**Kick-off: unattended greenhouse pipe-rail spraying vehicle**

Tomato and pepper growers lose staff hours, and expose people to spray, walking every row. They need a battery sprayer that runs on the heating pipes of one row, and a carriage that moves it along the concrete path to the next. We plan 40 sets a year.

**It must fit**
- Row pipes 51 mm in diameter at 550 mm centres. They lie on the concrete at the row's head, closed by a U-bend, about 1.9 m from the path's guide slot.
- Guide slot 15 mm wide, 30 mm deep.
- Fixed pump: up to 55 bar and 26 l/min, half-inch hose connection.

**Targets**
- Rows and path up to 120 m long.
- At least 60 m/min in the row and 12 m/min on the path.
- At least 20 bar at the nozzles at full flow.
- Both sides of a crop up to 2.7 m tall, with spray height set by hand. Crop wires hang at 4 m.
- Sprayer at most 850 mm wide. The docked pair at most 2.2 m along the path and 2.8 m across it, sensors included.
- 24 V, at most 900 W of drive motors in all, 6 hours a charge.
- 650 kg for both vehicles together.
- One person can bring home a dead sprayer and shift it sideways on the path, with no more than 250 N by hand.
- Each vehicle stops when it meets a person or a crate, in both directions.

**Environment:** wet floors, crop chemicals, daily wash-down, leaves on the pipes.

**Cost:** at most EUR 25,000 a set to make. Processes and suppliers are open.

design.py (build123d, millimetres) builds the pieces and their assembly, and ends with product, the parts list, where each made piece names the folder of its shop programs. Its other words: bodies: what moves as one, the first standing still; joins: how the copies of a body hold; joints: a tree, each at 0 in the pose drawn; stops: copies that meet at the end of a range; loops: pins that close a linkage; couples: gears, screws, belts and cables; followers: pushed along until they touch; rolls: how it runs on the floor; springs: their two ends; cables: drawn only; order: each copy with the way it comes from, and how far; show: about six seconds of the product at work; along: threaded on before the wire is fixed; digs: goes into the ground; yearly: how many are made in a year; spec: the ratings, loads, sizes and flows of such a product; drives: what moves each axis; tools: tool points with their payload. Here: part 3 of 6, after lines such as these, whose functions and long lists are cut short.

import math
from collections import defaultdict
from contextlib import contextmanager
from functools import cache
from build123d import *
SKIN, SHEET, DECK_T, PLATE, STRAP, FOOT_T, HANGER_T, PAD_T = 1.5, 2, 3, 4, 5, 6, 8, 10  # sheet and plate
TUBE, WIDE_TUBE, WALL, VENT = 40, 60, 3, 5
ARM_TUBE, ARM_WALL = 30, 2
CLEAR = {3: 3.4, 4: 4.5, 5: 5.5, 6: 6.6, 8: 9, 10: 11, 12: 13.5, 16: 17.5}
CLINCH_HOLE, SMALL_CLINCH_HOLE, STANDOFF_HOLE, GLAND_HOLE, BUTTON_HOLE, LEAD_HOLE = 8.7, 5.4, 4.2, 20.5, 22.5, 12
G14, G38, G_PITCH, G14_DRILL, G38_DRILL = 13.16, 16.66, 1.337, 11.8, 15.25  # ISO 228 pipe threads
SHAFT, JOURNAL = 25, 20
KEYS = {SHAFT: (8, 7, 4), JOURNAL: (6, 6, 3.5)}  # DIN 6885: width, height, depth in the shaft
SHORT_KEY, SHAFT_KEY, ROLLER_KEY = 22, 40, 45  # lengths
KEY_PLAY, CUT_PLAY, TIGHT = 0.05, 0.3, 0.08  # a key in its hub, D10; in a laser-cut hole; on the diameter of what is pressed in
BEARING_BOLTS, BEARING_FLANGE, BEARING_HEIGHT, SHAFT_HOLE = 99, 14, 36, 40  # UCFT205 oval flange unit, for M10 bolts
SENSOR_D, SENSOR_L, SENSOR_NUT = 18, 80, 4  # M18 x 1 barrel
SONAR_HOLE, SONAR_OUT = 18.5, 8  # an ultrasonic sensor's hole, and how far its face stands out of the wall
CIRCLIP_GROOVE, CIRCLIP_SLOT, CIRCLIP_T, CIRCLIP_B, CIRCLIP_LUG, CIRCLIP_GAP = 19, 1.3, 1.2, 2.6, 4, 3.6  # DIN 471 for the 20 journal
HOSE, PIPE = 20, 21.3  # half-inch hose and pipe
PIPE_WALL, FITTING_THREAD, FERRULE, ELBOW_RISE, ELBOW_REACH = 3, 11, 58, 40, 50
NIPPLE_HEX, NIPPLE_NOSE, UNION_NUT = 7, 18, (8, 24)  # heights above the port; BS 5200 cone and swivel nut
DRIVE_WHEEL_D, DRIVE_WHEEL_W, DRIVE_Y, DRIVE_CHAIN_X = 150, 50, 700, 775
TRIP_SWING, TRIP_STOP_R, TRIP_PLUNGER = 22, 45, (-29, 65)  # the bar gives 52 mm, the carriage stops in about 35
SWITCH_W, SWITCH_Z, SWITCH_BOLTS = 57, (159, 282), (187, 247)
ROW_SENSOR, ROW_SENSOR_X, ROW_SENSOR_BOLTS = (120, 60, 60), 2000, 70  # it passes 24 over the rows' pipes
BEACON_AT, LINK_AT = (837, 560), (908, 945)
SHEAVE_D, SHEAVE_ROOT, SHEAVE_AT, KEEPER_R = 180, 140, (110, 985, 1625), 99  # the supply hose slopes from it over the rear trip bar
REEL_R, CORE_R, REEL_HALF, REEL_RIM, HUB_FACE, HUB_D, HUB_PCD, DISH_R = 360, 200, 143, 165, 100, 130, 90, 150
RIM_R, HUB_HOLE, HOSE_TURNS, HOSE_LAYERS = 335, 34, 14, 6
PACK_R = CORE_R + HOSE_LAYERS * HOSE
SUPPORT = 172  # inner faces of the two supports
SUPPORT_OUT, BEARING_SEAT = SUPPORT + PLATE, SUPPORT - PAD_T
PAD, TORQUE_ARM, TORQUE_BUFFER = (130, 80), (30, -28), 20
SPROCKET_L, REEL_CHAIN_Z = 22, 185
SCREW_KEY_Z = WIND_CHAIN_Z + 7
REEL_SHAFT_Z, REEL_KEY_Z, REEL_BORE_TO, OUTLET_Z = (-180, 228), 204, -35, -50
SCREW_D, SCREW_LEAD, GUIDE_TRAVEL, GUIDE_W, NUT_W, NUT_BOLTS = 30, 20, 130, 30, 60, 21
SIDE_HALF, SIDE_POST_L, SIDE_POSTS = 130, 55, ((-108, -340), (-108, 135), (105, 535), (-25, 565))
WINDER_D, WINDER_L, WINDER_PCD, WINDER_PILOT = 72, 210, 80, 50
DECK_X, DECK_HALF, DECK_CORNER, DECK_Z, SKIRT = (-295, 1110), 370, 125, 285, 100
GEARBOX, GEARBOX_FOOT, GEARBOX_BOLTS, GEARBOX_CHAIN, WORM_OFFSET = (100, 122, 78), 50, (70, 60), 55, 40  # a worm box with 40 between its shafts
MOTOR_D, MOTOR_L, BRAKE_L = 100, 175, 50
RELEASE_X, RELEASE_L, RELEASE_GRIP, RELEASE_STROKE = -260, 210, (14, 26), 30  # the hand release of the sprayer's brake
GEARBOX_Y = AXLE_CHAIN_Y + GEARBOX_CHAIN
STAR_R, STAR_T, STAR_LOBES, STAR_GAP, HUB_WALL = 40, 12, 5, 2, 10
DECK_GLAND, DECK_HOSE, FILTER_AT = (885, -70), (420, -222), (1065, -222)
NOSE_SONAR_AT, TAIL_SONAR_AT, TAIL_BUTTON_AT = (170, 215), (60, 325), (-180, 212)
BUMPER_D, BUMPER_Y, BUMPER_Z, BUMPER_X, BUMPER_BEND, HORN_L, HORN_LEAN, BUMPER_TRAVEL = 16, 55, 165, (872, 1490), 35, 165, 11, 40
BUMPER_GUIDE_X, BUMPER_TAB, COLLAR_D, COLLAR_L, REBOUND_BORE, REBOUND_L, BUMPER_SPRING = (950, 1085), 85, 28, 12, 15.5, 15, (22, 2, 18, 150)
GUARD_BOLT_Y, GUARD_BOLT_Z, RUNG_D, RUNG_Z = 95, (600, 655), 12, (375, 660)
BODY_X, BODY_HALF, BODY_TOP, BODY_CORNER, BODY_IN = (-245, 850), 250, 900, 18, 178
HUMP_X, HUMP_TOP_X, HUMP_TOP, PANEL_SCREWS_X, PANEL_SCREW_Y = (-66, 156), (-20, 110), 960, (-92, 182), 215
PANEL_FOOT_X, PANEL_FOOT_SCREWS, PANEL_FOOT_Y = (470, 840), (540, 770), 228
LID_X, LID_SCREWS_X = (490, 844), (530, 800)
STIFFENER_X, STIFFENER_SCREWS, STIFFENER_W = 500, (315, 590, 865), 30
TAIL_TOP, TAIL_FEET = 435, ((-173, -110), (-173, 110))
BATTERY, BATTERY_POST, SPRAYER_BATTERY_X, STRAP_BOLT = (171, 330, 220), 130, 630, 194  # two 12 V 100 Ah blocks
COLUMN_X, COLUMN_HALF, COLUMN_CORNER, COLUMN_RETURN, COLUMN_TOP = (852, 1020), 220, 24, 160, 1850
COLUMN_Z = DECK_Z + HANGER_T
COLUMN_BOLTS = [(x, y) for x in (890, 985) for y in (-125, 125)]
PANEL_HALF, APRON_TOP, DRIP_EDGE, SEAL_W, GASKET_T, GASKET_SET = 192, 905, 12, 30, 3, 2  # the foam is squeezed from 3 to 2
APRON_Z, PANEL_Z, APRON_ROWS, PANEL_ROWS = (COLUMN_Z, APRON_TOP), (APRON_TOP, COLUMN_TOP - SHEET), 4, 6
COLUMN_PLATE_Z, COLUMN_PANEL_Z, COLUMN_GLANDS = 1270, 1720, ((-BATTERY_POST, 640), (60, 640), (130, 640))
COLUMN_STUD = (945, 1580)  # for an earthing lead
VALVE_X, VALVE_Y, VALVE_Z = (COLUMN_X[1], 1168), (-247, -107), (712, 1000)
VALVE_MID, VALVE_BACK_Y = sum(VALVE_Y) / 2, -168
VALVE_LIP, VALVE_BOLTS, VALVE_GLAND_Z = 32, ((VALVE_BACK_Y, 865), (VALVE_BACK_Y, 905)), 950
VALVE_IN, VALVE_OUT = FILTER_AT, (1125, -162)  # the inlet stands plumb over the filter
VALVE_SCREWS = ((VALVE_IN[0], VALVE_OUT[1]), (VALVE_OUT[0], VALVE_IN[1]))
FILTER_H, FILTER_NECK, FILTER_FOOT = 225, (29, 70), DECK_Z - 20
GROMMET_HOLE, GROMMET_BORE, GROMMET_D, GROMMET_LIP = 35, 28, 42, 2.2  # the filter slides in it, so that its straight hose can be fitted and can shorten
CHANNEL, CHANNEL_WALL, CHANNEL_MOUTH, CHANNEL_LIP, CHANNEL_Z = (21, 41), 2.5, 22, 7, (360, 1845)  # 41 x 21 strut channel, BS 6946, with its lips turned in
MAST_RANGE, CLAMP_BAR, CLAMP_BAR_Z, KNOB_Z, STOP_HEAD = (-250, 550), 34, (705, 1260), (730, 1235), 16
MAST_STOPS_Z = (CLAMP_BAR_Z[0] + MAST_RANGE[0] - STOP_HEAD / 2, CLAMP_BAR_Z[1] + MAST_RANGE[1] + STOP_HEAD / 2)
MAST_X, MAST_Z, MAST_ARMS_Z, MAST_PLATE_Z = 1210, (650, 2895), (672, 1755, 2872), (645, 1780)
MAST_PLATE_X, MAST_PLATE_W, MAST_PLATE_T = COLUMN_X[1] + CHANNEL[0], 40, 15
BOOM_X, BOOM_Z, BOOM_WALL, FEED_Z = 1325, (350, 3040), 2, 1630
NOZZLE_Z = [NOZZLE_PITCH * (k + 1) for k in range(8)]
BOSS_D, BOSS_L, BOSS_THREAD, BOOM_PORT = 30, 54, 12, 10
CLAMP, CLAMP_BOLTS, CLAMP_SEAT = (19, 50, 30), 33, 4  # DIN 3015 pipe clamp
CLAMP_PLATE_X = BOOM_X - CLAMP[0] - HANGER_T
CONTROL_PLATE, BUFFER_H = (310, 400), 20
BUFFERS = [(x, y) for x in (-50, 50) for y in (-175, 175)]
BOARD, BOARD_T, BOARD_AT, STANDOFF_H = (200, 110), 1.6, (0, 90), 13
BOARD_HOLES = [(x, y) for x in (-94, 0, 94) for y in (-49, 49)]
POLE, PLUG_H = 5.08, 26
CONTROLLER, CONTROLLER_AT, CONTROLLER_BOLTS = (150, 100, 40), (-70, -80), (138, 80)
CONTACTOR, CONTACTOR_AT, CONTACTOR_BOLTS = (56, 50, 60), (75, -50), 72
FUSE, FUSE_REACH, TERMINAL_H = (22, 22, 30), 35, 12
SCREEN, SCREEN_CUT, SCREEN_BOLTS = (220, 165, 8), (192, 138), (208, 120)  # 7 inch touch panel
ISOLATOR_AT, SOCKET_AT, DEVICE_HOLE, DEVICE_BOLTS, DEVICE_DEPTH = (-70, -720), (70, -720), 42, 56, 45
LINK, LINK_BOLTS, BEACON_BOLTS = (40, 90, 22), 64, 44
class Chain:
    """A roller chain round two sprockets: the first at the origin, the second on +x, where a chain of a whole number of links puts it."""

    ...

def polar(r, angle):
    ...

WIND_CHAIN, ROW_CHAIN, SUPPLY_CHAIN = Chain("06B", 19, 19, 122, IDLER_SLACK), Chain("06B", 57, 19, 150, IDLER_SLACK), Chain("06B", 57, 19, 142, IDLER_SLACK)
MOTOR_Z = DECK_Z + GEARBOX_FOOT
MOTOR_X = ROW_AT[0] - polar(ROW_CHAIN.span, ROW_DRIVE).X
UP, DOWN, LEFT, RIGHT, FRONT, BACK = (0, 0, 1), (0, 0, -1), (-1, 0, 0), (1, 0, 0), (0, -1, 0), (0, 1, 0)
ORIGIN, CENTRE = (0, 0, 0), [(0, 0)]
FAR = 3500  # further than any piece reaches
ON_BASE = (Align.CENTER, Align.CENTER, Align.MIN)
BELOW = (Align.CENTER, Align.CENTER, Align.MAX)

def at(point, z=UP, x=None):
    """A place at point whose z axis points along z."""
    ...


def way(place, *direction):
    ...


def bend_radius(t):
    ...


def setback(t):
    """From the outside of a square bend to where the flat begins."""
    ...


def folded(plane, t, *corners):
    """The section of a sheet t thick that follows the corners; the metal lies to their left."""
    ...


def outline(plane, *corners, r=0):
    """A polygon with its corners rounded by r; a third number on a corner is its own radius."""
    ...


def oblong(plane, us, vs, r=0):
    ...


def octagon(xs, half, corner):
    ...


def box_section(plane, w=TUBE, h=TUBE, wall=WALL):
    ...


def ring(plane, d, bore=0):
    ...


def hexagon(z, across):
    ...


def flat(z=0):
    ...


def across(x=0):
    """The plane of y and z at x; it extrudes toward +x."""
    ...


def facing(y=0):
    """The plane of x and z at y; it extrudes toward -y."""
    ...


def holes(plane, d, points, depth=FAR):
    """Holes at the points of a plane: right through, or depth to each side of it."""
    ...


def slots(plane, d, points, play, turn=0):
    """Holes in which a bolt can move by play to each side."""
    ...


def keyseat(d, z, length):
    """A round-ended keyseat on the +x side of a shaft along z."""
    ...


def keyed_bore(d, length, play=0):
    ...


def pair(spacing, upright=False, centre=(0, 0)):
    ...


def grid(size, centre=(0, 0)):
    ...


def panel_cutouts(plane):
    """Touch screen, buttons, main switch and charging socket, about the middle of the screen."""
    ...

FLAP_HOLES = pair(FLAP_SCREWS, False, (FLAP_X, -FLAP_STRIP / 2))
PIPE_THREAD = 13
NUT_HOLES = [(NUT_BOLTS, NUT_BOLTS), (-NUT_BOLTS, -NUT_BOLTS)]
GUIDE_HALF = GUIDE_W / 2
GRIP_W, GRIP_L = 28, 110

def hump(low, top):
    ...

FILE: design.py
def side_panel(far):
    edge, (rear, front), corner = setback(SKIN), BODY_X, BODY_CORNER
    low, high, first, last = DECK_Z + edge, BODY_TOP - edge, rear + corner + 6, front - 6
    lip = BODY_HALF - COLUMN_HALF - 3
    with BuildPart() as panel:
        extrude(folded(flat(low), SKIN, (front + lip, BODY_HALF - lip), (front, BODY_HALF), (rear + corner, BODY_HALF), (rear, BODY_HALF - corner), (rear, BODY_IN)), high - low)
        for x0, x1 in ((first, HUMP_X[0]), (HUMP_X[1], last)) if far else ((first, last),):
            extrude(folded(across(x0), SKIN, (BODY_HALF, high - 1), (BODY_HALF, BODY_TOP), (BODY_IN, BODY_TOP)), x1 - x0)
        extrude(folded(across(PANEL_FOOT_X[0]), SKIN, (PANEL_FOOT_Y - 15, DECK_Z), (BODY_HALF, DECK_Z), (BODY_HALF, low + 1)), PANEL_FOOT_X[1] - PANEL_FOOT_X[0])
        if far:
            extrude(outline(facing(BODY_HALF), *hump(high, HUMP_TOP)), SKIN)
            holes(flat(BODY_TOP), BUTTON_HOLE, [TAIL_BUTTON_AT], 2 * SKIN)
            slots(facing(BODY_HALF), RELEASE_GRIP[0] + 4, [(MOTOR_X - RELEASE_X + RELEASE_STROKE / 2, MOTOR_Z + WORM_OFFSET)], RELEASE_STROKE / 2)
        holes(flat(BODY_TOP), CLEAR[6], [(x, PANEL_SCREW_Y) for x in PANEL_SCREWS_X], 2 * SKIN)
        holes(flat(BODY_TOP), CLINCH_HOLE, [(x, PANEL_SCREW_Y) for x in LID_SCREWS_X], 2 * SKIN)
        holes(flat(DECK_Z), CLINCH_HOLE, [(x, PANEL_FOOT_Y) for x in PANEL_FOOT_SCREWS], 2 * SKIN)
        holes(facing(BODY_HALF), CLEAR[6], [(STIFFENER_X, z) for z in STIFFENER_SCREWS], 2 * SKIN)
    return panel.part


@cache
def make_far_panel():
    return side_panel(True)


@cache
def make_near_panel():
    with BuildPart() as panel:
        mirror(side_panel(False), Plane.XZ)
    return panel.part


@cache
def make_panel_stiffener():
    """An angle behind each side panel, where the lid begins; origin behind its middle screw."""
    half, middle = STIFFENER_W / 2, STIFFENER_SCREWS[1]
    with BuildPart() as stiffener:
        extrude(folded(flat(), SKIN, (half + 5, -20), (half + 5, 0), (-half, 0)), STIFFENER_SCREWS[2] - middle + half, both=True)
        holes(facing(), CLINCH_HOLE, [(0, z - middle) for z in STIFFENER_SCREWS])
    return stiffener.part


@cache
def make_chain_cap():
    """Closes the hump over the reel's big sprocket."""
    with BuildPart() as cap:
        extrude(folded(facing(BODY_HALF - 2 * SKIN), SKIN, (PANEL_SCREWS_X[0] - 15, 0), (HUMP_X[0] + 4, 0), (HUMP_TOP_X[0], HUMP_TOP - SKIN - BODY_TOP),
                       (HUMP_TOP_X[1], HUMP_TOP - SKIN - BODY_TOP), (HUMP_X[1] - 4, 0), (PANEL_SCREWS_X[1] + 15, 0)), BODY_HALF - 2 * SKIN - BODY_IN)
        holes(flat(), CLEAR[6], [(x, PANEL_SCREW_Y) for x in PANEL_SCREWS_X])
    return cap.part


@cache
def make_lid():
    """Over the batteries; its apron shuts them off from the reel."""
    edge = setback(SKIN)
    with BuildPart() as lid:
        extrude(oblong(flat(), (LID_X[0] + edge, LID_X[1]), (-BODY_HALF + edge, BODY_HALF - edge), 3), SKIN)
        extrude(folded(facing(), SKIN, (LID_X[0] + edge + 1, SKIN), (LID_X[0], SKIN), (LID_X[0], -200)), BODY_IN - 3, both=True)
        holes(flat(), CLEAR[6], [(x, s * PANEL_SCREW_Y) for x in LID_SCREWS_X for s in (-1, 1)])
    return lid.part


@cache
def make_tail_plate():
    """Closes the body below the hose guide. Origin on the deck."""
    with BuildPart() as plate:
        extrude(folded(facing(), SKIN, (BODY_X[0], TAIL_TOP - DECK_Z), (BODY_X[0], 0), (TAIL_FEET[0][0] + 15, 0)), SUPPORT - 2, both=True)
        holes(flat(), CLEAR[6], TAIL_FEET, 2 * SKIN)
        holes(across(BODY_X[0]), SONAR_HOLE, [(TAIL_SONAR_AT[0], TAIL_SONAR_AT[1] - DECK_Z)], 2 * SKIN)
    return plate.part


@cache
def make_battery_tray():
    half = BATTERY[1] / 2 + SHEET + bend_radius(SHEET)
    with BuildPart() as tray:
        extrude(folded(across(), SHEET, (-half, 35), (-half, 0), (half, 0), (half, 35)), STRAP_BOLT + 14, both=True)
        holes(flat(), CLEAR[8], pair(2 * STRAP_BOLT))
    return tray.part


@cache
def make_battery_strap():
    half, top = BATTERY[0] + bend_radius(SHEET), BATTERY[2]
    with BuildPart() as strap:
        extrude(folded(facing(), SHEET, (-STRAP_BOLT - 14, 0), (-half, 0), (-half, top), (half, top), (half, 0), (STRAP_BOLT + 14, 0)), 20, both=True)
        holes(flat(), CLEAR[8], pair(2 * STRAP_BOLT))
    return strap.part


# ---------------------------------------------------------------- column
COLUMN = octagon(COLUMN_X, COLUMN_HALF, COLUMN_CORNER)
PANEL_X = COLUMN_X[0] - SHEET - GASKET_SET - SKIN
COLUMN_CONTROLS = at((PANEL_X, 0, COLUMN_PANEL_Z), LEFT, FRONT)


def seal_screws(zs, rows):
    """Round an opening of the column: rows up both returns, and one in the middle of each end."""
    low, high = zs[0] + SEAL_W / 2, zs[1] - SEAL_W / 2
    return [*[p for k in range(rows) for p in pair(2 * COLUMN_RETURN + SEAL_W, False, (0, low + k * (high - low) / (rows - 1)))], (0, low), (0, high)]


APRON_SCREWS, COLUMN_SCREWS = seal_screws(APRON_Z, APRON_ROWS), seal_screws(PANEL_Z, PANEL_ROWS)


@cache
def make_column():
    with BuildPart() as column:
        extrude(folded(flat(COLUMN_Z), SHEET, (COLUMN_X[0], -COLUMN_RETURN), *COLUMN, (COLUMN_X[0], COLUMN_RETURN)), COLUMN_TOP - SHEET - COLUMN_Z)
        front = across(COLUMN_X[1])
        holes(front, CLEAR[8], [*[(y, COLUMN_PLATE_Z + z) for y, z in BUFFERS], *VALVE_BOLTS,
                                *[(s * GUARD_BOLT_Y, z) for s in (-1, 1) for z in GUARD_BOLT_Z]], 2 * SHEET)
        holes(front, CLEAR[10], [(0, z) for z in MAST_STOPS_Z], 2 * SHEET)
        holes(front, GLAND_HOLE, [(VALVE_BACK_Y, VALVE_GLAND_Z)], 2 * SHEET)
        holes(across(COLUMN_X[0]), CLINCH_HOLE, [(y, z) for y, z in APRON_SCREWS + COLUMN_SCREWS if y], 2 * SHEET)
        holes(facing(COLUMN_HALF), CLEAR[4], pair(LINK_BOLTS, True, LINK_AT), 2 * SHEET)
        holes(facing(COLUMN_HALF), LEAD_HOLE, [LINK_AT], 2 * SHEET)
        holes(facing(-COLUMN_HALF), CLEAR[6], [COLUMN_STUD], 2 * SHEET)
    return column.part


@cache
def make_column_foot():
    with BuildPart() as foot:
        extrude(outline(flat(), *COLUMN, r=4), HANGER_T)
        holes(flat(), 8, COLUMN_BOLTS)
        holes(flat(), 44, [DECK_GLAND])
    return foot.part


@cache
def make_column_cap():
    """It overhangs the panel."""
    with BuildPart() as cap:
        extrude(outline(flat(), *octagon((COLUMN_X[0] - DRIP_EDGE, COLUMN_X[1]), COLUMN_HALF, COLUMN_CORNER), r=4), -SHEET)
    return cap.part


def opening(zs):
    return oblong(across(), (-COLUMN_RETURN, COLUMN_RETURN), (zs[0] + SEAL_W, zs[1] - SEAL_W), 5)


@cache
def make_column_frame():
    """Welded on the returns, so that each gasket has a flat seat all round.."""
    screws = APRON_SCREWS + COLUMN_SCREWS
    with BuildPart() as frame:
        extrude(oblong(across(), (-PANEL_HALF, PANEL_HALF), (DECK_Z + 2, PANEL_Z[1]), 3), SHEET)
        for zs in (APRON_Z, PANEL_Z):
            extrude(opening(zs), SHEET, mode=Mode.SUBTRACT)
        holes(across(), CLEAR[6], [(y, z) for y, z in screws if y])
        holes(across(), CLINCH_HOLE, [(y, z) for y, z in screws if not y])
    return frame.part


def cover_outline(plane, zs, origin=0):
    return oblong(plane, (-PANEL_HALF, PANEL_HALF), (zs[0] + 1 - origin, zs[1] - 1 - origin), 5)


def gasket(zs, screws):
    """Closed-cell foam, stuck on its cover.."""
    with BuildPart() as frame:
        extrude(cover_outline(across(), zs), GASKET_T)
        extrude(opening(zs), GASKET_T, mode=Mode.SUBTRACT)
        holes(across(), CLEAR[6], screws)
    return frame.part


@cache
def make_apron_gasket():
    return gasket(APRON_Z, APRON_SCREWS)


@cache
def make_panel_gasket():
    return gasket(PANEL_Z, COLUMN_SCREWS)


@cache
def make_column_apron():
    """Shuts the column off from the batteries."""
    with BuildPart() as apron:
        extrude(cover_outline(across(), APRON_Z), SKIN)
        holes(across(), CLEAR[6], APRON_SCREWS)
        holes(across(), GLAND_HOLE, COLUMN_GLANDS)
    return apron.part


@cache
def make_column_panel():
    """Origin in the middle of the touch screen, z outward."""
    with BuildPart() as panel:
        extrude(cover_outline(flat(), PANEL_Z, COLUMN_PANEL_Z), -SKIN)
        holes(flat(), CLEAR[6], [(y, z - COLUMN_PANEL_Z) for y, z in COLUMN_SCREWS])
        panel_cutouts(flat())
    return panel.part


VALVE_FRONT = VALVE_X[1] - SKIN
VALVE_COVER_SCREWS = [(VALVE_MID, VALVE_Z[0] + VALVE_LIP - 13), (VALVE_MID, VALVE_Z[1] - VALVE_LIP + 13)]


@cache
def make_valve_tray():
    """Back, floor and roof of the valve box."""
    (back, _), (low, high) = VALVE_X, VALVE_Z
    with BuildPart() as tray:
        extrude(folded(facing(VALVE_MID), SHEET, (VALVE_FRONT, high - VALVE_LIP), (VALVE_FRONT, high), (back, high), (back, low), (VALVE_FRONT, low), (VALVE_FRONT, low + VALVE_LIP)),
                (VALVE_Y[1] - VALVE_Y[0]) / 2 - setback(SKIN), both=True)
        holes(across(back), CLEAR[8], VALVE_BOLTS, 2 * SHEET)
        holes(across(back), GLAND_HOLE, [(VALVE_BACK_Y, VALVE_GLAND_Z)], 2 * SHEET)
        holes(flat(low), 32, [VALVE_IN, VALVE_OUT], 2 * SHEET)
        holes(flat(low), CLEAR[6], VALVE_SCREWS, 2 * SHEET)
        holes(across(VALVE_FRONT), CLINCH_HOLE, VALVE_COVER_SCREWS, 2 * SHEET)
    return tray.part


@cache
def make_valve_cover():
    (back, front), (near, far) = VALVE_X, VALVE_Y
    with BuildPart() as cover:
        extrude(folded(flat(VALVE_Z[0]), SKIN, (back + 1, near), (front, near), (front, far), (back + 1, far)), VALVE_Z[1] - VALVE_Z[0])
        holes(across(front), CLEAR[6], VALVE_COVER_SCREWS, 2 * SKIN)
    return cover.part


# ================================================================ mast and boom
@cache
def make_mast():
    with BuildPart() as mast:
        extrude(box_section(flat(), ARM_TUBE, ARM_TUBE, ARM_WALL), MAST_Z[1] - MAST_Z[0])
    return mast.part

def mast_tube(length):
    with BuildPart() as tube:
        extrude(box_section(across(), ARM_TUBE, ARM_TUBE, ARM_WALL), length)
        holes(flat(-ARM_TUBE / 2), VENT, [(length / 2, 0)], 2 * ARM_WALL)
    return tube.part


@cache
def make_mast_arm():
    return mast_tube(MAST_X - ARM_TUBE / 2 - MAST_PLATE_X - MAST_PLATE_T)


@cache
def make_boom_arm():
    return mast_tube(CLAMP_PLATE_X - MAST_X - ARM_TUBE / 2)


@cache
def make_mast_plate():
    """Flat bar; origin in the middle of its section."""
    with BuildPart() as plate:
        extrude(oblong(across(), (-MAST_PLATE_W / 2, MAST_PLATE_W / 2), MAST_PLATE_Z), MAST_PLATE_T / 2, both=True)
        holes(across(), CLEAR[10], [(0, z) for z in KNOB_Z])
    return plate.part


@cache
def make_clamp_bar():
    """Slides inside the C-profile; the knobs draw it against the edges of the inturned lips."""
    with BuildPart() as bar:
        extrude(oblong(across(), (-CLAMP_BAR / 2, CLAMP_BAR / 2), CLAMP_BAR_Z, 4), -PAD_T)
        holes(across(), 10, [(0, z) for z in KNOB_Z])
    return bar.part


@cache
def make_clamp_plate():
    with BuildPart() as plate:
        extrude(oblong(across(), (-28, 28), (-20, 20), 5), HANGER_T)
        holes(across(), 6, pair(CLAMP_BOLTS))
    return plate.part


@cache
def make_boom():
    with BuildPart() as boom:
        extrude(ring(flat(BOOM_Z[0]), PIPE, PIPE - 2 * BOOM_WALL), BOOM_Z[1] - BOOM_Z[0])
        holes(across(), BOOM_PORT, [(0, z) for z in NOZZLE_Z])
        holes(facing(), BOOM_PORT, [(0, FEED_Z)])
    return boom.part


BOSS_PROFILE = [(0, -BOSS_L / 2), (BOSS_D / 2 - 1, -BOSS_L / 2), (BOSS_D / 2, 1 - BOSS_L / 2), (BOSS_D / 2, BOSS_L / 2 - 1), (BOSS_D / 2 - 1, BOSS_L / 2), (0, BOSS_L / 2)]


def boom_boss(thread, drill):
    """Slides over the boom and is welded round it; G1/4 in the lower end, the given thread in the upper."""
    with BuildPart() as boss:
        revolve(outline(Plane.XZ, *BOSS_PROFILE), Axis.Z)
        holes(flat(), G14_DRILL, [(0, 0)])
        holes(flat(BOSS_L / 2), drill, [(0, 0)], BOSS_L / 2)
        holes(flat(BOSS_L / 2), thread, [(0, 0)], BOSS_THREAD)
        holes(flat(-BOSS_L / 2), G14, [(0, 0)], BOSS_THREAD)
        holes(across(), PIPE + 0.2, [(0, 0)])
    return boss.part


@cache
def make_nozzle_boss():
    return boom_boss(G14, G14_DRILL)


@cache
def make_feed_boss():
    return boom_boss(G38, G38_DRILL)


PLUG_SPIGOT = PIPE / 2 - BOOM_WALL - 0.2
BOOM_PLUG_PROFILE = [(0, -6), (PLUG_SPIGOT - 0.6, -6), (PLUG_SPIGOT, -5.4), (PLUG_SPIGOT, 0), (PIPE / 2, 0), (PIPE / 2, 2), (PIPE / 2 - 1, 3), (0, 3)]


@cache
def make_boom_plug():
    with BuildPart() as plug:
        revolve(outline(Plane.XZ, *BOOM_PLUG_PROFILE), Axis.Z)
    return plug.part


# ================================================================ control gear
DEVICE_SCREWS = [*grid(CONTROLLER_BOLTS, CONTROLLER_AT), *pair(CONTACTOR_BOLTS, False, CONTACTOR_AT)]
BOARD_POSTS = [(BOARD_AT[0] + x, BOARD_AT[1] + y) for x, y in BOARD_HOLES]


@cache
def make_control_plate():
    """Also the motor controller's heat sink."""
    with BuildPart() as plate:
        extrude(oblong(flat(), (-CONTROL_PLATE[0] / 2, CONTROL_PLATE[0] / 2), (-CONTROL_PLATE[1] / 2, CONTROL_PLATE[1] / 2), 8), DECK_T)
        holes(flat(), CLEAR[8], BUFFERS)
        holes(flat(), SMALL_CLINCH_HOLE, DEVICE_SCREWS)
        holes(flat(), STANDOFF_HOLE, BOARD_POSTS)
    return plate.part


@cache
def make_control_board():
    with BuildPart() as board:
        extrude(oblong(flat(), (-BOARD[0] / 2, BOARD[0] / 2), (-BOARD[1] / 2, BOARD[1] / 2)), BOARD_T)
        holes(flat(), 3.2, BOARD_HOLES)
    return board.part


# ================================================================ bought parts, drawn to their sizes
HEX_HEAD = {6: (10, 4), 8: (13, 5.3), 10: (16, 6.4), 12: (18, 7.5), 20: (30, 12.5)}  # across flats, height
NUT = {6: (10, 5.2, 7), 8: (13, 6.8, 9.2), 10: (16, 8.4, 11.4), 12: (18, 10.8, 14.4), 20: (30, 18, 0)}  # across flats, height, height with the insert
ROUND_HEAD = {"Button screw": {6: (10.5, 3.3), 8: (14, 4.4)}, "Pan screw": {3: (5.6, 2.4), 4: (8, 3.1)}, "Cap screw": {5: (8.5, 5), 6: (10, 6), 10: (16, 10)}}
WELD_NUT, THIN_NUT, PLUNGER_TRAVEL = 6.5, 3.2, 6
WASHERS = {8: ("Washer M8", 1.6), 10: ("Large washer", 2.5)}  # thickness


@cache
def make_screw(kind, d, length):
    with BuildPart() as screw:
        Cylinder(d / 2, length, align=BELOW)
        if kind == "Bolt":
            extrude(hexagon(0, HEX_HEAD[d][0]), HEX_HEAD[d][1])
        elif kind == "Set screw":
            extrude(hexagon(0, d / 2), -d / 2, mode=Mode.SUBTRACT)
        else:
            head, height = ROUND_HEAD[kind][d]
            edge = 0.1 * d if kind == "Cap screw" else 0.8 * height
            revolve(outline(Plane.XZ, (0, 0), (head / 2, 0), (head / 2, height, edge), (0, height)), Axis.Z)
            extrude(hexagon(height, 0.62 * d), -0.6 * height, mode=Mode.SUBTRACT)
    return screw.part


@cache
def make_nut(d):
    """With a nylon insert, up to M12."""
    flats, height, insert = NUT[d]
    with BuildPart() as nut:
        extrude(hexagon(0, flats), height)
        if insert:
            Cylinder(0.46 * flats, insert, align=ON_BASE)
        Hole(d / 2)
    return nut.part


@cache
def make_thin_nut(d, flats, height):
    with BuildPart() as nut:
        extrude(hexagon(0, flats), height)
        Hole(d / 2)
    return nut.part


@cache
def make_ring(d, bore, length):
    """Washers, spacers, standoffs, spring pins and rubber rings."""
    with BuildPart() as piece:
        extrude(ring(flat(), d, bore), length)
    return piece.part


@cache
def make_clinch_nut(d, shank, body, height):
    with BuildPart() as nut:
        Cylinder(body / 2, height, align=ON_BASE)
        Cylinder(shank / 2, 0.9, align=BELOW)
        Hole(d / 2)
    return nut.part


@cache
def make_shoulder_screw(thread, length, shoulder, shoulder_l, head, head_h):
    with BuildPart() as screw:
        Cylinder(head / 2, head_h, align=ON_BASE)
        Cylinder(shoulder / 2, shoulder_l, align=BELOW)
        Cylinder(thread / 2, shoulder_l + length, align=BELOW)
        extrude(hexagon(head_h, 0.62 * thread), -0.6 * head_h, mode=Mode.SUBTRACT)
    return screw.part


@cache
def make_flanged_bush(bore, d, length, flange):
    """The flange, 1 thick, lies on z = 0."""
    with BuildPart() as bush:
        Cylinder(flange / 2, 1, align=ON_BASE)
        Cylinder((d + TIGHT) / 2, length, align=BELOW)
        Hole(bore / 2 + 0.05)
    return bush.part


@cache
def make_key(d, length):
    width, height, depth = KEYS[d]
    with BuildPart() as key:
        with BuildSketch(Plane((d / 2 - depth, 0, 0), x_dir=UP, z_dir=RIGHT)):
            SlotOverall(length, width)
        extrude(amount=height)
    return key.part


@cache
def make_circlip():
    """Sprung into its groove; it thins toward its lugs."""
    inner, lug = CIRCLIP_GROOVE / 2, (CIRCLIP_GAP + CIRCLIP_LUG) / 2
    with BuildPart() as clip:
        with BuildSketch() as face:
            with Locations((0, 0.2 * CIRCLIP_B)):
                Circle(inner + 0.8 * CIRCLIP_B)
            with Locations((-lug, -0.6 * inner), (lug, -0.6 * inner)):
                Rectangle(CIRCLIP_LUG, inner + CIRCLIP_LUG, align=(Align.CENTER, Align.MAX))
            Circle(inner + CIRCLIP_LUG, mode=Mode.INTERSECT)
            Circle(inner, mode=Mode.SUBTRACT)
            Rectangle(CIRCLIP_GAP, inner + 2 * CIRCLIP_LUG, align=(Align.CENTER, Align.MAX), mode=Mode.SUBTRACT)
            fillet(face.vertices(), 0.15 * CIRCLIP_B)
        extrude(amount=CIRCLIP_T)
        holes(flat(), CIRCLIP_LUG / 2, pair(2 * lug, False, (0, -math.sqrt((inner + CIRCLIP_LUG / 2) ** 2 - lug**2))))
    return clip.part


@cache
def make_grommet():
    """Origin on the deck."""
    bore, waist, rim = GROMMET_BORE / 2, GROMMET_HOLE / 2, GROMMET_D / 2
    with BuildPart() as grommet:
        revolve(outline(Plane.XZ, (bore, GROMMET_LIP), (rim, GROMMET_LIP, 1), (rim, 0), (waist, 0), (waist, -DECK_T), (rim, -DECK_T), (rim, -DECK_T - GROMMET_LIP, 1), (bore, -DECK_T - GROMMET_LIP)), Axis.Z)
    return grommet.part


@cache
def make_collar():
    with BuildPart() as collar:
        extrude(ring(flat(), COLLAR_D, BUMPER_D), COLLAR_L)
        holes(across(COLLAR_D / 2), 6, [(0, COLLAR_L / 2)], COLLAR_D / 2)
    return collar.part


@cache
def make_tube_plug(w, h, wall):
    with BuildPart() as plug:
        extrude(oblong(flat(), (-w / 2, w / 2), (-h / 2, h / 2), 1.5 * wall), 4)
        extrude(box_section(flat(), w - 2 * wall + TIGHT, h - 2 * wall + TIGHT, 2), -12)  # its ribs, as they lie squeezed
    return plug.part


@cache
def make_cover_post():
    with BuildPart() as post:
        extrude(hexagon(0, 10), SIDE_POST_L)
        for z in (0, SIDE_POST_L):
            holes(flat(z), 6, CENTRE, 14)
    return post.part


COACH_L = 55


@cache
def make_coach_bolt():
    with BuildPart() as screw:
        revolve(outline(Plane.XZ, (0, 0), (9, 0), (9, 4.5, 4), (0, 4.5)), Axis.Z)
        block((8, 8, -3), 0.6)
        Cylinder(4, COACH_L, align=BELOW)
    return screw.part


# ---------------------------------------------------------------- bearings, wheels and drives
BALLS = (12, 20)


@cache
def make_bearing_housing():
    with BuildPart() as housing:
        with BuildSketch():
            Circle(34)
            with Locations(*pair(BEARING_BOLTS)):
                Circle(12.5)
            make_hull()
        extrude(amount=BEARING_FLANGE)
        with Locations((0, 0, BEARING_FLANGE)):
            Cone(32, 30, 13, align=ON_BASE)
        holes(flat(), 33.8, [(0, 0)])
        holes(flat(), 46, [(0, 0)], 8)
        holes(flat(27), 46, [(0, 0)], 2)
        extrude(ring(flat(BALLS[0] - 0.05), 44.1), BALLS[1] - BALLS[0] + 0.1, mode=Mode.SUBTRACT)
        holes(flat(), 12, pair(BEARING_BOLTS))
    return housing.part


@cache
def make_bearing_ring():
    with BuildPart() as inner:
        extrude(ring(flat(2), 33.7, SHAFT), BEARING_HEIGHT - 2)
        extrude(ring(flat(BALLS[0]), 44, SHAFT), BALLS[1] - BALLS[0])
        holes(Plane(BEARING_SCREW), 6, [(0, 0)], 6)
    return inner.part


BEARING_SCREW = at((0, SHAFT / 2 + 5, BEARING_HEIGHT - 5), BACK)


@cache
def make_wheel(d, width, bore, crown):
    """A wheel on two ball bearings, about the middle of its hub."""
    with BuildPart() as wheel:
        revolve(outline(Plane.XZ, (bore / 2 + 3.05, -width / 2), (d / 2, -width / 2, crown), (d / 2, width / 2, crown), (bore / 2 + 3.05, width / 2)), Axis.Z)
        for side in (-1, 1):
            extrude(ring(flat(side * width / 2), d - 26, bore + 26), -side * width / 4, mode=Mode.SUBTRACT)
    return wheel.part


@cache
def make_hose_sheave():
    half, root, rim = TUBE / 2 - 1, SHEAVE_ROOT / 2, SHEAVE_D / 2
    with BuildPart() as sheave:
        revolve(outline(Plane.XZ, (8.05, -half), (rim, -half, 1), (rim, 3 - half, 1), (root, -9, HOSE / 2), (root, 9, HOSE / 2), (rim, half - 3, 1), (rim, half, 1), (8.05, half)), Axis.Z)
        for side in (-1, 1):
            extrude(ring(flat(side * half), SHEAVE_ROOT - 20, 40), -side * 13, mode=Mode.SUBTRACT)
    return sheave.part


@cache
def make_wheel_bearings(bore, hub):
    with BuildPart() as bearings:
        extrude(ring(flat(), bore + 6, bore), hub / 2, both=True)
    return bearings.part


HUB_SCREW_Z = 11


def hub_screw_hole(bore, z):
    holes(across(-bore / 2 - HUB_WALL), 6, [(0, z)], HUB_WALL + 1)


@cache
def make_drive_wheel():
    half = DRIVE_WHEEL_W / 2
    with BuildPart() as wheel:
        revolve(outline(Plane.XZ, (0, -half), (SHAFT / 2 + HUB_WALL, -half), (SHAFT / 2 + HUB_WALL, -8), (56, -8), (56, -half), (DRIVE_WHEEL_D / 2, -half, 4), (DRIVE_WHEEL_D / 2, half, 4),
                        (56, half), (56, 8), (SHAFT / 2 + HUB_WALL, 8), (SHAFT / 2 + HUB_WALL, half + 14), (0, half + 14)), Axis.Z)
        keyed_bore(SHAFT, DRIVE_WHEEL_W)
        hub_screw_hole(SHAFT, half + 7)
    return wheel.part


def sprocket_teeth(size, teeth):
    """The toothed outline, with a gap on +x."""
    pitch, roller = Chain.SIZES[size][:2]
    r, seat = pitch / 2 / math.sin(math.pi / teeth), 0.52 * roller
    with BuildSketch(mode=Mode.PRIVATE) as plate:
        Circle(r + 0.3 * roller)
        with PolarLocations(r, teeth):
            Circle(seat, mode=Mode.SUBTRACT)
            Polygon(*[polar(seat, a) for a in (120, -120)], *[polar(seat, s * 120) + polar(roller, s * 30) for s in (-1, 1)], align=None, mode=Mode.SUBTRACT)
    return plate.sketch


@cache
def make_sprocket(size, teeth, bore):
    """The teeth are centred on z = 0, the hub points along +z."""
    half = Chain.SIZES[size][2] / 2
    with BuildPart() as sprocket:
        extrude(sprocket_teeth(size, teeth), half, both=True)
        extrude(ring(flat(-half), bore + 2 * HUB_WALL), SPROCKET_L)
        keyed_bore(bore, SPROCKET_L)
        hub_screw_hole(bore, HUB_SCREW_Z)
    return sprocket.part


LIMITER_D, LIMITER_L, LIMITER_SCREW_Z = 84, 42, 36


@cache
def make_torque_limiter():
    """A slip clutch for continuous duty: its spring-loaded discs lie in a finned housing, and its sprocket runs on a freewheel."""
    half, root = Chain.SIZES["06B"][2] / 2, LIMITER_D / 2 - 8
    with BuildPart() as limiter:
        extrude(sprocket_teeth("06B", ROW_CHAIN.teeth[1]), half, both=True)
        revolve(outline(Plane.XZ, (0, -8), (22.5, -8), (22.5, 8), (root, 8), (root, 30), (20, 30), (20, LIMITER_L), (0, LIMITER_L)), Axis.Z)
        for fin in range(5):
            extrude(ring(flat(8 + 5 * fin), LIMITER_D), 2)
        keyed_bore(JOURNAL, LIMITER_L)
        hub_screw_hole(JOURNAL, LIMITER_SCREW_Z)
    return limiter.part


@cache
def make_chain(chain, turn):
    """Side plates and rollers, as they lie when the first sprocket stands at turn."""
    _, roller, tooth, height, width = Chain.SIZES[chain.size]
    marks = (0, chain.run, chain.run + chain.wrap / 2, chain.run + chain.wrap, 2 * chain.run + chain.wrap, (2 * chain.run + chain.wrap + chain.links) / 2)
    with BuildPart() as links:
        with BuildSketch(flat(tooth / 2 + 0.25), flat(-width / 2)):
            for out, mode in ((height / 2, Mode.ADD), (-height / 2, Mode.SUBTRACT)):
                a, b, c, d, e, f = (chain.point(s, out) for s in marks)
                with BuildLine():
                    Line(a, b)
                    ThreePointArc(b, c, d)
                    Line(d, e)
                    ThreePointArc(e, f, a)
                make_face(mode=mode)
        extrude(amount=(width - tooth) / 2 - 0.25, dir=UP)
        with Locations(*[chain.point(chain.start(turn) + k) for k in range(chain.links)]):
            Cylinder(roller / 2, tooth + 1)
    return links.part


@cache
def make_gearmotor(hand_release=False):
    """Worm box with its motor and brake toward -x; the foot lies GEARBOX_FOOT below the output."""
    (wide, high, deep), foot = GEARBOX, GEARBOX_FOOT
    with BuildPart() as case:
        extrude(oblong(flat(), (-wide / 2, wide / 2), (-foot, high - foot), 10), deep / 2, both=True)
        motor = Plane((-wide / 2, WORM_OFFSET, 0), z_dir=LEFT)
        extrude(ring(motor, MOTOR_D + 10), 12)
        extrude(ring(motor, MOTOR_D), MOTOR_L)
        extrude(ring(motor, MOTOR_D - 14), MOTOR_L + BRAKE_L)
        extrude(oblong(facing(WORM_OFFSET + MOTOR_D / 2 + 18), (-wide / 2 - MOTOR_L + 10, -wide / 2 - MOTOR_L + 70), (-22, 22), 4), 26)  # terminal box
        if hand_release:
            lever = Plane((RELEASE_X, WORM_OFFSET, 0))
            extrude(ring(Plane(lever.origin, z_dir=LEFT), MOTOR_D - 6), 6, both=True)
            extrude(ring(lever, 8), RELEASE_L)
            extrude(ring(lever.offset(RELEASE_L), RELEASE_GRIP[0]), -RELEASE_GRIP[1])
        holes(flat(), JOURNAL + 0.1, [(0, 0)])
        holes(facing(-foot), 8, grid(GEARBOX_BOLTS), 16)
    return case.part


MOTOR_LEAD = (40 - GEARBOX[0] / 2 - MOTOR_L, WORM_OFFSET + MOTOR_D / 2 + 18, 0)


def keyed_shaft(ends, *keys):
    """A motor's output, with its keys."""
    with BuildPart() as shaft:
        extrude(ring(flat(ends[0]), JOURNAL), ends[1] - ends[0])
        with Locations(*[(0, 0, z) for z in keys]):
            add(make_key(JOURNAL, SHORT_KEY))
    return shaft.part


@cache
def make_sprayer_output():
    return keyed_shaft((-GEARBOX_CHAIN - 22, REEL_CHAIN_Z + LIMITER_L - GEARBOX_Y), -GEARBOX_CHAIN - 7, REEL_CHAIN_Z + 11 - GEARBOX_Y)


@cache
def make_carriage_output():
    return keyed_shaft((-GEARBOX_CHAIN - 22, GEARBOX[2] / 2), -GEARBOX_CHAIN - 7)


WINDER_HOLES = [polar(WINDER_PCD / 2, 45 + 90 * k) for k in range(4)]


@cache
def make_reel_gearmotor():
    """Planetary box and motor below its mounting face."""
    with BuildPart() as case:
        block((WINDER_D, WINDER_D, -14), 8)
        Cylinder(WINDER_D / 2, 90, align=BELOW)
        Cylinder(WINDER_D / 2 - 4, WINDER_L, align=BELOW)
        Cylinder(WINDER_PILOT / 2, 3, align=ON_BASE)
        holes(flat(), JOURNAL + 0.1, [(0, 0)], 30)
        holes(flat(), 6, WINDER_HOLES, 12)
    return case.part


@cache
def make_reel_output():
    return keyed_shaft((-29, REEL_CHAIN_Z + LIMITER_L - SUPPORT), REEL_CHAIN_Z + 11 - SUPPORT)


@cache
def make_reversing_screw():
    with BuildPart() as screw:
        Cylinder(SCREW_D / 2, 2 * (SUPPORT - 2))
        extrude(ring(flat(-SUPPORT - 10), JOURNAL), SUPPORT + 10 + REEL_SHAFT_Z[1] - 1)
        keyseat(JOURNAL, SCREW_KEY_Z, SHORT_KEY)
    return screw.part


@cache
def make_reversing_nut():
    with BuildPart() as nut:
        extrude(oblong(flat(), (-NUT_W / 2, NUT_W / 2), (-NUT_W / 2, NUT_W / 2), 10), GUIDE_HALF, both=True)
        holes(flat(), SCREW_D + 0.2, [(0, 0)])
        holes(flat(), CLEAR[6], NUT_HOLES)
    return nut.part


# ---------------------------------------------------------------- liquid
@cache
def make_hose_pack():
    half = HOSE_TURNS * HOSE / 2
    with BuildPart() as pack:
        with BuildSketch(Plane.XZ):
            with Locations(((CORE_R + PACK_R - HOSE / 2) / 2, 0)):
                Rectangle(PACK_R - HOSE / 2 - CORE_R, 2 * half)
            with Locations((PACK_R - HOSE / 2, 0)), GridLocations(0, HOSE, 1, HOSE_TURNS):
                Circle(HOSE / 2 - 0.2)
        revolve(axis=Axis.Z)
    return pack.part


@cache
def make_hose_nipple():
    with BuildPart() as nipple:
        extrude(ring(flat(-FITTING_THREAD), G38), FITTING_THREAD + NIPPLE_NOSE)
        extrude(hexagon(0, 22), NIPPLE_HEX)
        Hole(5)
    return nipple.part


def union_nut():
    extrude(hexagon(UNION_NUT[0], 22), UNION_NUT[1] - UNION_NUT[0])
    extrude(ring(flat(), G38), NIPPLE_NOSE, mode=Mode.SUBTRACT)


@cache
def make_hose_end():
    """Origin on the port's face."""
    neck = UNION_NUT[1]
    with BuildPart() as end:
        union_nut()
        revolve(outline(Plane.XZ, (0, neck), (8, neck), (8, neck + 3), (12.5, neck + 4), (12.5, FERRULE), (0, FERRULE)), Axis.Z)
        Hole(5)
    return end.part


@cache
def make_hose_elbow():
    """Origin on the port's face."""
    with BuildPart() as elbow:
        union_nut()
        extrude(ring(flat(UNION_NUT[1]), 16), ELBOW_RISE - UNION_NUT[1])
        block((22, 22, 24), 3, ELBOW_RISE - 12)
        side = Plane((0, 0, ELBOW_RISE), z_dir=RIGHT)
        extrude(ring(side, 17), ELBOW_REACH)
        extrude(ring(side.offset(ELBOW_REACH - 30), 25), 30)
        extrude(ring(side, 10), ELBOW_REACH, mode=Mode.SUBTRACT)
        extrude(ring(flat(), 10), ELBOW_RISE + 6, mode=Mode.SUBTRACT)
    return elbow.part


SWIVEL_D, SWIVEL_L, SWIVEL_PORT, SWIVEL_LUG, SWIVEL_HEX = 48, 52, 32, 5, 10  # the hexagon stands clear of the support, for a spanner
SWIVEL_Z = REEL_SHAFT_Z[0] - SWIVEL_HEX
SWIVEL_AT = Pos(0, 0, SWIVEL_Z) * Rot(0, 180, 0)


@cache
def make_swivel_body():
    """Hangs on its stem; a lug on a rubber buffer keeps it from turning. The G3/8 port opens on +x."""
    eye = [(-TORQUE_ARM[0], TORQUE_ARM[1])]
    with BuildPart() as body:
        with BuildSketch(flat(SUPPORT_OUT + TORQUE_BUFFER + SWIVEL_Z)):
            with Locations(*CENTRE, *eye):
                Circle(10)
            make_hull()
        extrude(amount=SWIVEL_LUG)
        extrude(ring(flat(0.5), SWIVEL_D), SWIVEL_L)
        port = Plane((0, 0, SWIVEL_PORT), z_dir=RIGHT)
        extrude(ring(port, 26), SWIVEL_D / 2 + 4)
        extrude(ring(port, 10), SWIVEL_D, mode=Mode.SUBTRACT)
        extrude(ring(port.offset(SWIVEL_D / 2 + 4), G38), -PIPE_THREAD, mode=Mode.SUBTRACT)
        holes(flat(), 20.1, CENTRE, SWIVEL_PORT + 6)
        holes(flat(), CLEAR[6], eye)
    return body.part


@cache
def make_swivel_stem():
    with BuildPart() as stem:
        extrude(ring(flat(-SWIVEL_HEX), G38), -FITTING_THREAD)
        extrude(hexagon(0, 24), -SWIVEL_HEX)
        extrude(ring(flat(), 20), SWIVEL_PORT - 7)
        Hole(5)
    return stem.part


@cache
def make_torque_buffer():
    with BuildPart() as buffer:
        Cylinder(TORQUE_BUFFER / 2, TORQUE_BUFFER, align=ON_BASE)
        Cylinder(3, PLATE + PAD_T - 1, align=BELOW)
        holes(flat(TORQUE_BUFFER), 6, CENTRE, 9)
    return buffer.part


@cache
def make_filter():
    neck, shoulder = FILTER_NECK[0] / 2, FILTER_NECK[1]
    with BuildPart() as case:
        revolve(outline(Plane.XZ, (5, PIPE_THREAD), (G38 / 2, PIPE_THREAD), (G38 / 2, 0), (neck, 0), (neck, shoulder), (22, shoulder + 30, 10), (22, FILTER_H - 50), (27, FILTER_H - 50), (27, FILTER_H - 22, 3),
                        (15, FILTER_H - 16), (15, FILTER_H), (G38 / 2, FILTER_H), (G38 / 2, FILTER_H - PIPE_THREAD), (5, FILTER_H - PIPE_THREAD)), Axis.Z)
    return case.part


VALVE_CENTRE = Vector(*[(a + b) / 2 for a, b in zip(VALVE_IN, VALVE_OUT)])
VALVE_H, COIL_H = 50, 70


@cache
def make_valve_block():
    """Two solenoid valves on one inlet; the second outlet, for a wall boom, is plugged."""
    ports = [Vector(p) - VALVE_CENTRE for p in (VALVE_IN, VALVE_OUT)]
    with BuildPart() as block:
        extrude(oblong(flat(), (-46, 46), (-46, 46), 6), VALVE_H)
        with Locations(*[(0, y, VALVE_H) for y in (-23, 23)]):
            Cylinder(20, COIL_H - 15, align=ON_BASE)
        extrude(oblong(flat(VALVE_H + COIL_H - 15), (-16, 16), (-40, 40), 4), 15)
        holes(flat(), G38, ports, PIPE_THREAD)
        holes(flat(), 10, ports, 30)
        extrude(ring(Plane(ports[0] + Vector(0, 0, 24), z_dir=ports[1] - ports[0]), 9), (ports[1] - ports[0]).length, mode=Mode.SUBTRACT)
        holes(flat(), 6, [Vector(p) - VALVE_CENTRE for p in VALVE_SCREWS], 14)
    return block.part


NOZZLE_OUT, NOZZLE_TIP = 26, 34


@cache
def make_nozzle():
    """Brass holder with ball drip stop, screw cap and flat-fan tip, which points along +x."""
    with BuildPart() as nozzle:
        Cylinder(G14 / 2, 10, align=BELOW)
        extrude(hexagon(0, 19), 6)
        revolve(outline(Plane.XZ, (0, 6), (9, 6), (9, 38), (13, 38), (13, 49, 2), (0, 49)), Axis.Z)
        out = Plane((0, 0, NOZZLE_OUT), z_dir=RIGHT)
        extrude(ring(out, 14), 14)
        extrude(outline(out.offset(14), *[polar(12, 60 * k) for k in range(6)]), 15)
        extrude(ring(out.offset(29), 10), NOZZLE_TIP - 29)
        extrude(ring(flat(-10), 7), NOZZLE_OUT + 14, mode=Mode.SUBTRACT)
        extrude(ring(out, 3), NOZZLE_TIP, mode=Mode.SUBTRACT)
    return nozzle.part


@cache
def make_gauge():
    with BuildPart() as gauge:
        Cylinder(G14 / 2, 10, align=BELOW)
        extrude(oblong(flat(), (-7, 7), (-7, 7)), 12)
        revolve(outline(Plane.XZ, (0, 12), (31.5, 12, 3), (31.5, 40, 1), (28, 40), (28, 38), (0, 38)), Axis.Z)
    return gauge.part


@cache
def make_clamp_half():
    """Half a pipe clamp: the pipe lies along z, the screws come along x."""
    deep, wide, high = CLAMP
    with BuildPart() as half:
        extrude(oblong(flat(), (0.4, deep), (-wide / 2, wide / 2), 2), high / 2, both=True)
        holes(flat(), PIPE, [(0, 0)])
        holes(across(), CLEAR[6], pair(CLAMP_BOLTS))
        holes(across(deep), 11, pair(CLAMP_BOLTS), CLAMP_SEAT)
    return half.part


@cache
def make_c_profile():
    deep, wide = CHANNEL
    with BuildPart() as channel:
        extrude(oblong(flat(CHANNEL_Z[0]), (0, deep), (-wide / 2, wide / 2), 2.8), CHANNEL_Z[1] - CHANNEL_Z[0])
        extrude(oblong(flat(), (CHANNEL_WALL, deep - CHANNEL_WALL), (CHANNEL_WALL - wide / 2, wide / 2 - CHANNEL_WALL), 0.3), CHANNEL_Z[1], mode=Mode.SUBTRACT)
        extrude(oblong(flat(CHANNEL_Z[0]), (deep - CHANNEL_LIP, deep), (-CHANNEL_MOUTH / 2 - CHANNEL_WALL, CHANNEL_MOUTH / 2 + CHANNEL_WALL)), CHANNEL_Z[1] - CHANNEL_Z[0])
        extrude(oblong(flat(), (deep / 2, deep), (-CHANNEL_MOUTH / 2, CHANNEL_MOUTH / 2)), CHANNEL_Z[1], mode=Mode.SUBTRACT)
        holes(across(), CLEAR[10], [(0, z) for z in MAST_STOPS_Z])
    return channel.part


KNOB_STUD = 35


@cache
def make_star_knob():
    with BuildPart() as knob:
        Cylinder(5, KNOB_STUD, align=BELOW)
        Cylinder(9, 18, align=ON_BASE)
        with BuildSketch(flat(18)):
            Circle(25)
            with PolarLocations(29, 7):
                Circle(8, mode=Mode.SUBTRACT)
        extrude(amount=14)
    return knob.part


@cache
def make_lever_grip():
    with BuildPart() as grip:
        extrude(oblong(flat(), (-GRIP_W / 2 - 3, GRIP_W / 2 + 3), (-HANGER_T / 2 - 4, HANGER_T / 2 + 4), 5), GRIP_L + 4)
        extrude(oblong(flat(), (-GRIP_W / 2, GRIP_W / 2), ((TIGHT - HANGER_T) / 2, (HANGER_T - TIGHT) / 2)), GRIP_L, mode=Mode.SUBTRACT)
    return grip.part


# ---------------------------------------------------------------- electrics
def block(size, r=3, z=0):
    extrude(oblong(flat(z), (-size[0] / 2, size[0] / 2), (-size[1] / 2, size[1] / 2), r), size[2])


def studs(z, points, d=8, height=6):
    with Locations(*[(*p, z) for p in points]):
        Cylinder(d / 2, height, align=ON_BASE)


@cache
def make_battery():
    with BuildPart() as battery:
        block(BATTERY, 8)
        studs(BATTERY[2], pair(2 * BATTERY_POST, True), 18, TERMINAL_H)
        holes(flat(BATTERY[2] + TERMINAL_H), 8, pair(2 * BATTERY_POST, True), TERMINAL_H)
    return battery.part


CONTROLLER_STUDS = {"minus": (-45, -30), "motor a": (-10, -30), "motor b": (10, -30), "plus": (45, -30)}
CONTROLLER_PLUG, CONTACTOR_STUDS, CONTACTOR_COIL = (-30, 28), 32, (0, 16)


@cache
def make_motor_controller():
    with BuildPart() as controller:
        block((*CONTROLLER[:2], 4))
        block((CONTROLLER[0] - 26, CONTROLLER[1], CONTROLLER[2] - 6))
        studs(CONTROLLER[2] - 6, CONTROLLER_STUDS.values(), 12)
        studs(CONTROLLER[2] - 6, [CONTROLLER_PLUG], 16)
        holes(flat(), CLEAR[4], grid(CONTROLLER_BOLTS))
    return controller.part


@cache
def make_contactor():
    with BuildPart() as contactor:
        block((CONTACTOR_BOLTS + 12, 24, 4))
        block((*CONTACTOR[:2], CONTACTOR[2] - 6), 8)
        studs(CONTACTOR[2] - 6, pair(CONTACTOR_STUDS), 14)
        studs(CONTACTOR[2] - 6, [CONTACTOR_COIL])
        holes(flat(), CLEAR[4], pair(CONTACTOR_BOLTS))
    return contactor.part


@cache
def make_fuse():
    """On the battery's plus terminal, so that no lead is unfused; origin on the terminal."""
    with BuildPart() as holder:
        extrude(oblong(flat(), (-12, FUSE_REACH), (-10, 10), 4), DECK_T)
        extrude(oblong(flat(), (FUSE_REACH - FUSE[0] / 2, FUSE_REACH + FUSE[0] / 2), (-FUSE[1] / 2, FUSE[1] / 2), 2), FUSE[2] - 6)
        studs(FUSE[2] - 6, [(FUSE_REACH, 0)], 14)
        holes(flat(), CLEAR[8], CENTRE)
    return holder.part


@cache
def make_plug(poles):
    """A keyed header with its plug in it."""
    with BuildPart() as plug:
        block((poles * POLE + 2, 8.6, 12), 0)
        block((poles * POLE, 12, PLUG_H - 12), 1, 12)
    return plug.part


@cache
def make_buffer():
    with BuildPart() as buffer:
        Cylinder(15, BUFFER_H, align=ON_BASE)
        for z in (0, BUFFER_H):
            holes(flat(z), 8, [(0, 0)], 9)
    return buffer.part


SCREEN_DEPTH = 34


@cache
def make_touch_screen():
    with BuildPart() as screen:
        block(SCREEN, 6)
        block((SCREEN_CUT[0] - 2, SCREEN_CUT[1] - 2, -SCREEN_DEPTH))
        extrude(oblong(flat(SCREEN[2]), (-77, 77), (-43, 43)), -1, mode=Mode.SUBTRACT)
        holes(flat(), 4, grid(SCREEN_BOLTS), 7.2)
    return screen.part


def button_barrel():
    Cylinder(11, 14, align=BELOW)
    Cylinder(14.5, 8, align=ON_BASE)


@cache
def make_stop_button():
    with BuildPart() as button:
        button_barrel()
        revolve(outline(Plane.XZ, (0, 8), (10, 8), (10, 20), (20, 20), (20, 33, 8), (0, 33)), Axis.Z)
    return button.part


@cache
def make_start_button():
    with BuildPart() as button:
        button_barrel()
        Cylinder(11, 12, align=ON_BASE)
    return button.part


@cache
def make_key_switch():
    with BuildPart() as switch:
        button_barrel()
        Cylinder(10, 16, align=ON_BASE)
        extrude(oblong(across(), (-11, 11), (14, 38), 6), 1.5, both=True)
    return switch.part


@cache
def make_contact_block():
    """Its ring nut draws the button against the panel."""
    with BuildPart() as contacts:
        Cylinder(15, 16, align=ON_BASE)
        block((30, 38, DEVICE_DEPTH - 16), 2, 16)
        holes(flat(), 22, [(0, 0)], 15)
    return contacts.part


def panel_device():
    block((52, DEVICE_BOLTS + 14, 8), 8)
    Cylinder(DEVICE_HOLE / 2 - 1, DEVICE_DEPTH - 6, align=BELOW)
    studs(-DEVICE_DEPTH, pair(22), 10)
    holes(flat(), 4, pair(DEVICE_BOLTS, True), 7.2)


@cache
def make_main_switch():
    with BuildPart() as switch:
        panel_device()
        Cylinder(18, 16, align=ON_BASE)
        block((10, 46, 14), 4, 16)
    return switch.part


@cache
def make_charge_socket():
    with BuildPart() as socket:
        panel_device()
        Cylinder(20, 16, align=ON_BASE)
        holes(flat(16), 7, pair(16), 14)
    return socket.part


@cache
def make_optical_link():
    with BuildPart() as link:
        block(LINK, 4)
        holes(flat(LINK[2]), 16, [(0, 0)], 3)
        holes(flat(), 4, pair(LINK_BOLTS, True), 9)
    return link.part


@cache
def make_beacon():
    with BuildPart() as beacon:
        revolve(outline(Plane.XZ, (0, 0), (37, 0), (37, 12), (33, 12), (31, 48, 14), (0, 48)), Axis.Z)
        holes(flat(), 4, pair(BEACON_BOLTS), 9)
    return beacon.part


@cache
def make_sensor():
    """It senses at z = 0; the lead leaves the angled plug at its top."""
    with BuildPart() as sensor:
        Cylinder(SENSOR_D / 2, SENSOR_L - 11, align=ON_BASE)
        Cylinder(7, SENSOR_L, align=ON_BASE)
    return sensor.part


PLUNGER_OUT = 12


@cache
def make_bumper_switch():
    """A barrel like the sensors', with a roller plunger."""
    with BuildPart() as switch:
        add(make_sensor())
        holes(flat(), 12.1, CENTRE, 20)
    return switch.part


@cache
def make_row_sensor():
    with BuildPart() as sensor:
        block((*ROW_SENSOR[:2], -ROW_SENSOR[2]), 5)
        holes(flat(), 6, pair(ROW_SENSOR_BOLTS), 14)
        holes(facing(-ROW_SENSOR[1] / 2), 6, FLAP_HOLES, 10)
    return sensor.part


@cache
def make_trip_switch():
    """Origin on its plunger's line, at the height of the trip bar's hinge."""
    mid = -TRIP_PLUNGER[0] - SWITCH_W / 2
    with BuildPart() as switch:
        extrude(oblong(flat(SWITCH_Z[0] + 12), (mid - SWITCH_W / 2, mid + SWITCH_W / 2), (-20, 20), 4), SWITCH_Z[1] - SWITCH_Z[0] - 12)
        extrude(ring(flat(SWITCH_Z[0]), 26), 12)
        extrude(ring(flat(SWITCH_Z[1]), 18), 14)
        holes(flat(SWITCH_Z[0]), 12.1, [(0, 0)], 20)
        holes(across(), CLEAR[5], [(0, z) for z in SWITCH_BOLTS])
    return switch.part


@cache
def make_switch_plunger():
    with BuildPart() as plunger:
        extrude(ring(flat(5.5), 12), 18.5)
        extrude(ring(Plane((0, 0, 5.5), z_dir=RIGHT), 11), 2, both=True)  # its roller
    return plunger.part


GLAND_H, GLAND_BORE = 26, 13.5


@cache
def make_gland():
    with BuildPart() as gland:
        Cylinder(10, 12, align=BELOW)
        extrude(hexagon(0, 24), 6)
        revolve(outline(Plane.XZ, (0, 6), (12, 6), (12, GLAND_H, 4), (0, GLAND_H)), Axis.Z)
        Hole(GLAND_BORE / 2)
    return gland.part


# ================================================================ where each copy stands, in the order of assembly
PLACES, BODIES = defaultdict(list), defaultdict(list, carriage=[])
JOINS, JOINTS, STOPS, COUPLES, FOLLOWERS, SPRINGS, CABLES = [], [], [], [], [], [], []
OPEN_BODIES, OPEN_STEPS = ["carriage"], [[]]
HOME, FLIP, TURNED = Location(), Rot(180, 0, 0), Rot(0, 0, 180)


def xyz(vector, digits=3):
    return [round(v, digits) + 0 for v in Vector(vector)]


@contextmanager
def on(body):
    """What is put inside moves with this body."""
    OPEN_BODIES.append(body)
    yield
    OPEN_BODIES.pop()


@contextmanager
def group(name, comes, travel=FAR):
    """What is put inside is built aside, then fitted as one."""
    OPEN_STEPS.append([])
    yield
    steps = OPEN_STEPS.pop()
    OPEN_STEPS[-1].append({"group": name, "steps": steps})
    fit([f"@{name}"], comes, travel)


def stand(piece, place, body=None):
    PLACES[piece].append(place if isinstance(place, Location) else Pos(place))
    name = f"{piece}-{len(PLACES[piece])}"
    BODIES[body or OPEN_BODIES[-1]].append(name)
    return name

def fit(names, comes, travel=FAR):
    """One step. comes: a direction, a list of straight moves, or how it is made in place."""
    if not OPEN_STEPS[-1]:
        how = {}
    elif isinstance(comes, str):
        how = {"in_place": comes}
    elif isinstance(comes, list):
        how = {"path": [xyz(move) for move in comes]}
    else:
        how = {"from": xyz(comes, 6), "travel": travel}
    OPEN_STEPS[-1].append({"put": names, **how})


def put(piece, comes, *places, travel=FAR, **joins):
    """Copies of a piece in one step; joins: weld=, press= and so on, each the copy or copies that they are joined to."""
    names = [stand(piece, place) for place in places]
    fit(names, comes, travel)
    for kind, others in joins.items():
        JOINS.extend([name, other, kind] for name in names for other in ([others] if isinstance(others, str) else others))
    return names if len(names) > 1 else names[0]


def drive_in(piece, *places, travel=60, then=None, **joins):
    """Screws, nuts and the like, which come along their own z axes; then: further moves that lead into the open."""
    axis = way(places[0], *UP)
    moves = then if isinstance(then, list) else [then]
    return put(piece, [axis * travel, *moves] if then else axis, *places, travel=travel, **joins)


def on_plane(frame, points, z=0):
    return [frame * Pos(*tuple(p)[:2], z) for p in points]


def washers(d, places):
    """Gives the places on top of them."""
    piece, thickness = WASHERS[d]
    drive_in(piece, *places)
    return [p * Pos(0, 0, thickness) for p in places]


def bolt(d, length, places, grip=0, head="Bolt", washer=False, then=None, nuts_then=None):
    """Screws at the places, with lock nuts if grip is the thickness that they pass."""
    if washer:
        places = washers(d, places)
        grip += WASHERS[d][1] if grip else 0
    drive_in(f"{head} M{d}x{length}", *places, travel=length + 10, then=then)
    if grip:
        drive_in(f"Nut M{d}", *[p * Pos(0, 0, -grip) * FLIP for p in places], travel=length - grip + 5, then=nuts_then)


def sleeves(places, depth=TUBE):
    drive_in(f"Tube spacer {depth - WALL}", *[p * Pos(0, 0, WALL - depth) for p in places], travel=depth + 10)


def joint(name, kind, parent, point, axis, travel=None, **more):
    """A joint, named like the body that it moves."""
    JOINTS.append({"name": name, "type": kind, "on": parent, "moves": name, "at": xyz(point), "axis": xyz(axis, 6), **({"range": list(travel)} if travel else {}), **more})


def stop(name, value, *between):
    STOPS.append({"joint": name, "at": value, "between": list(between)})
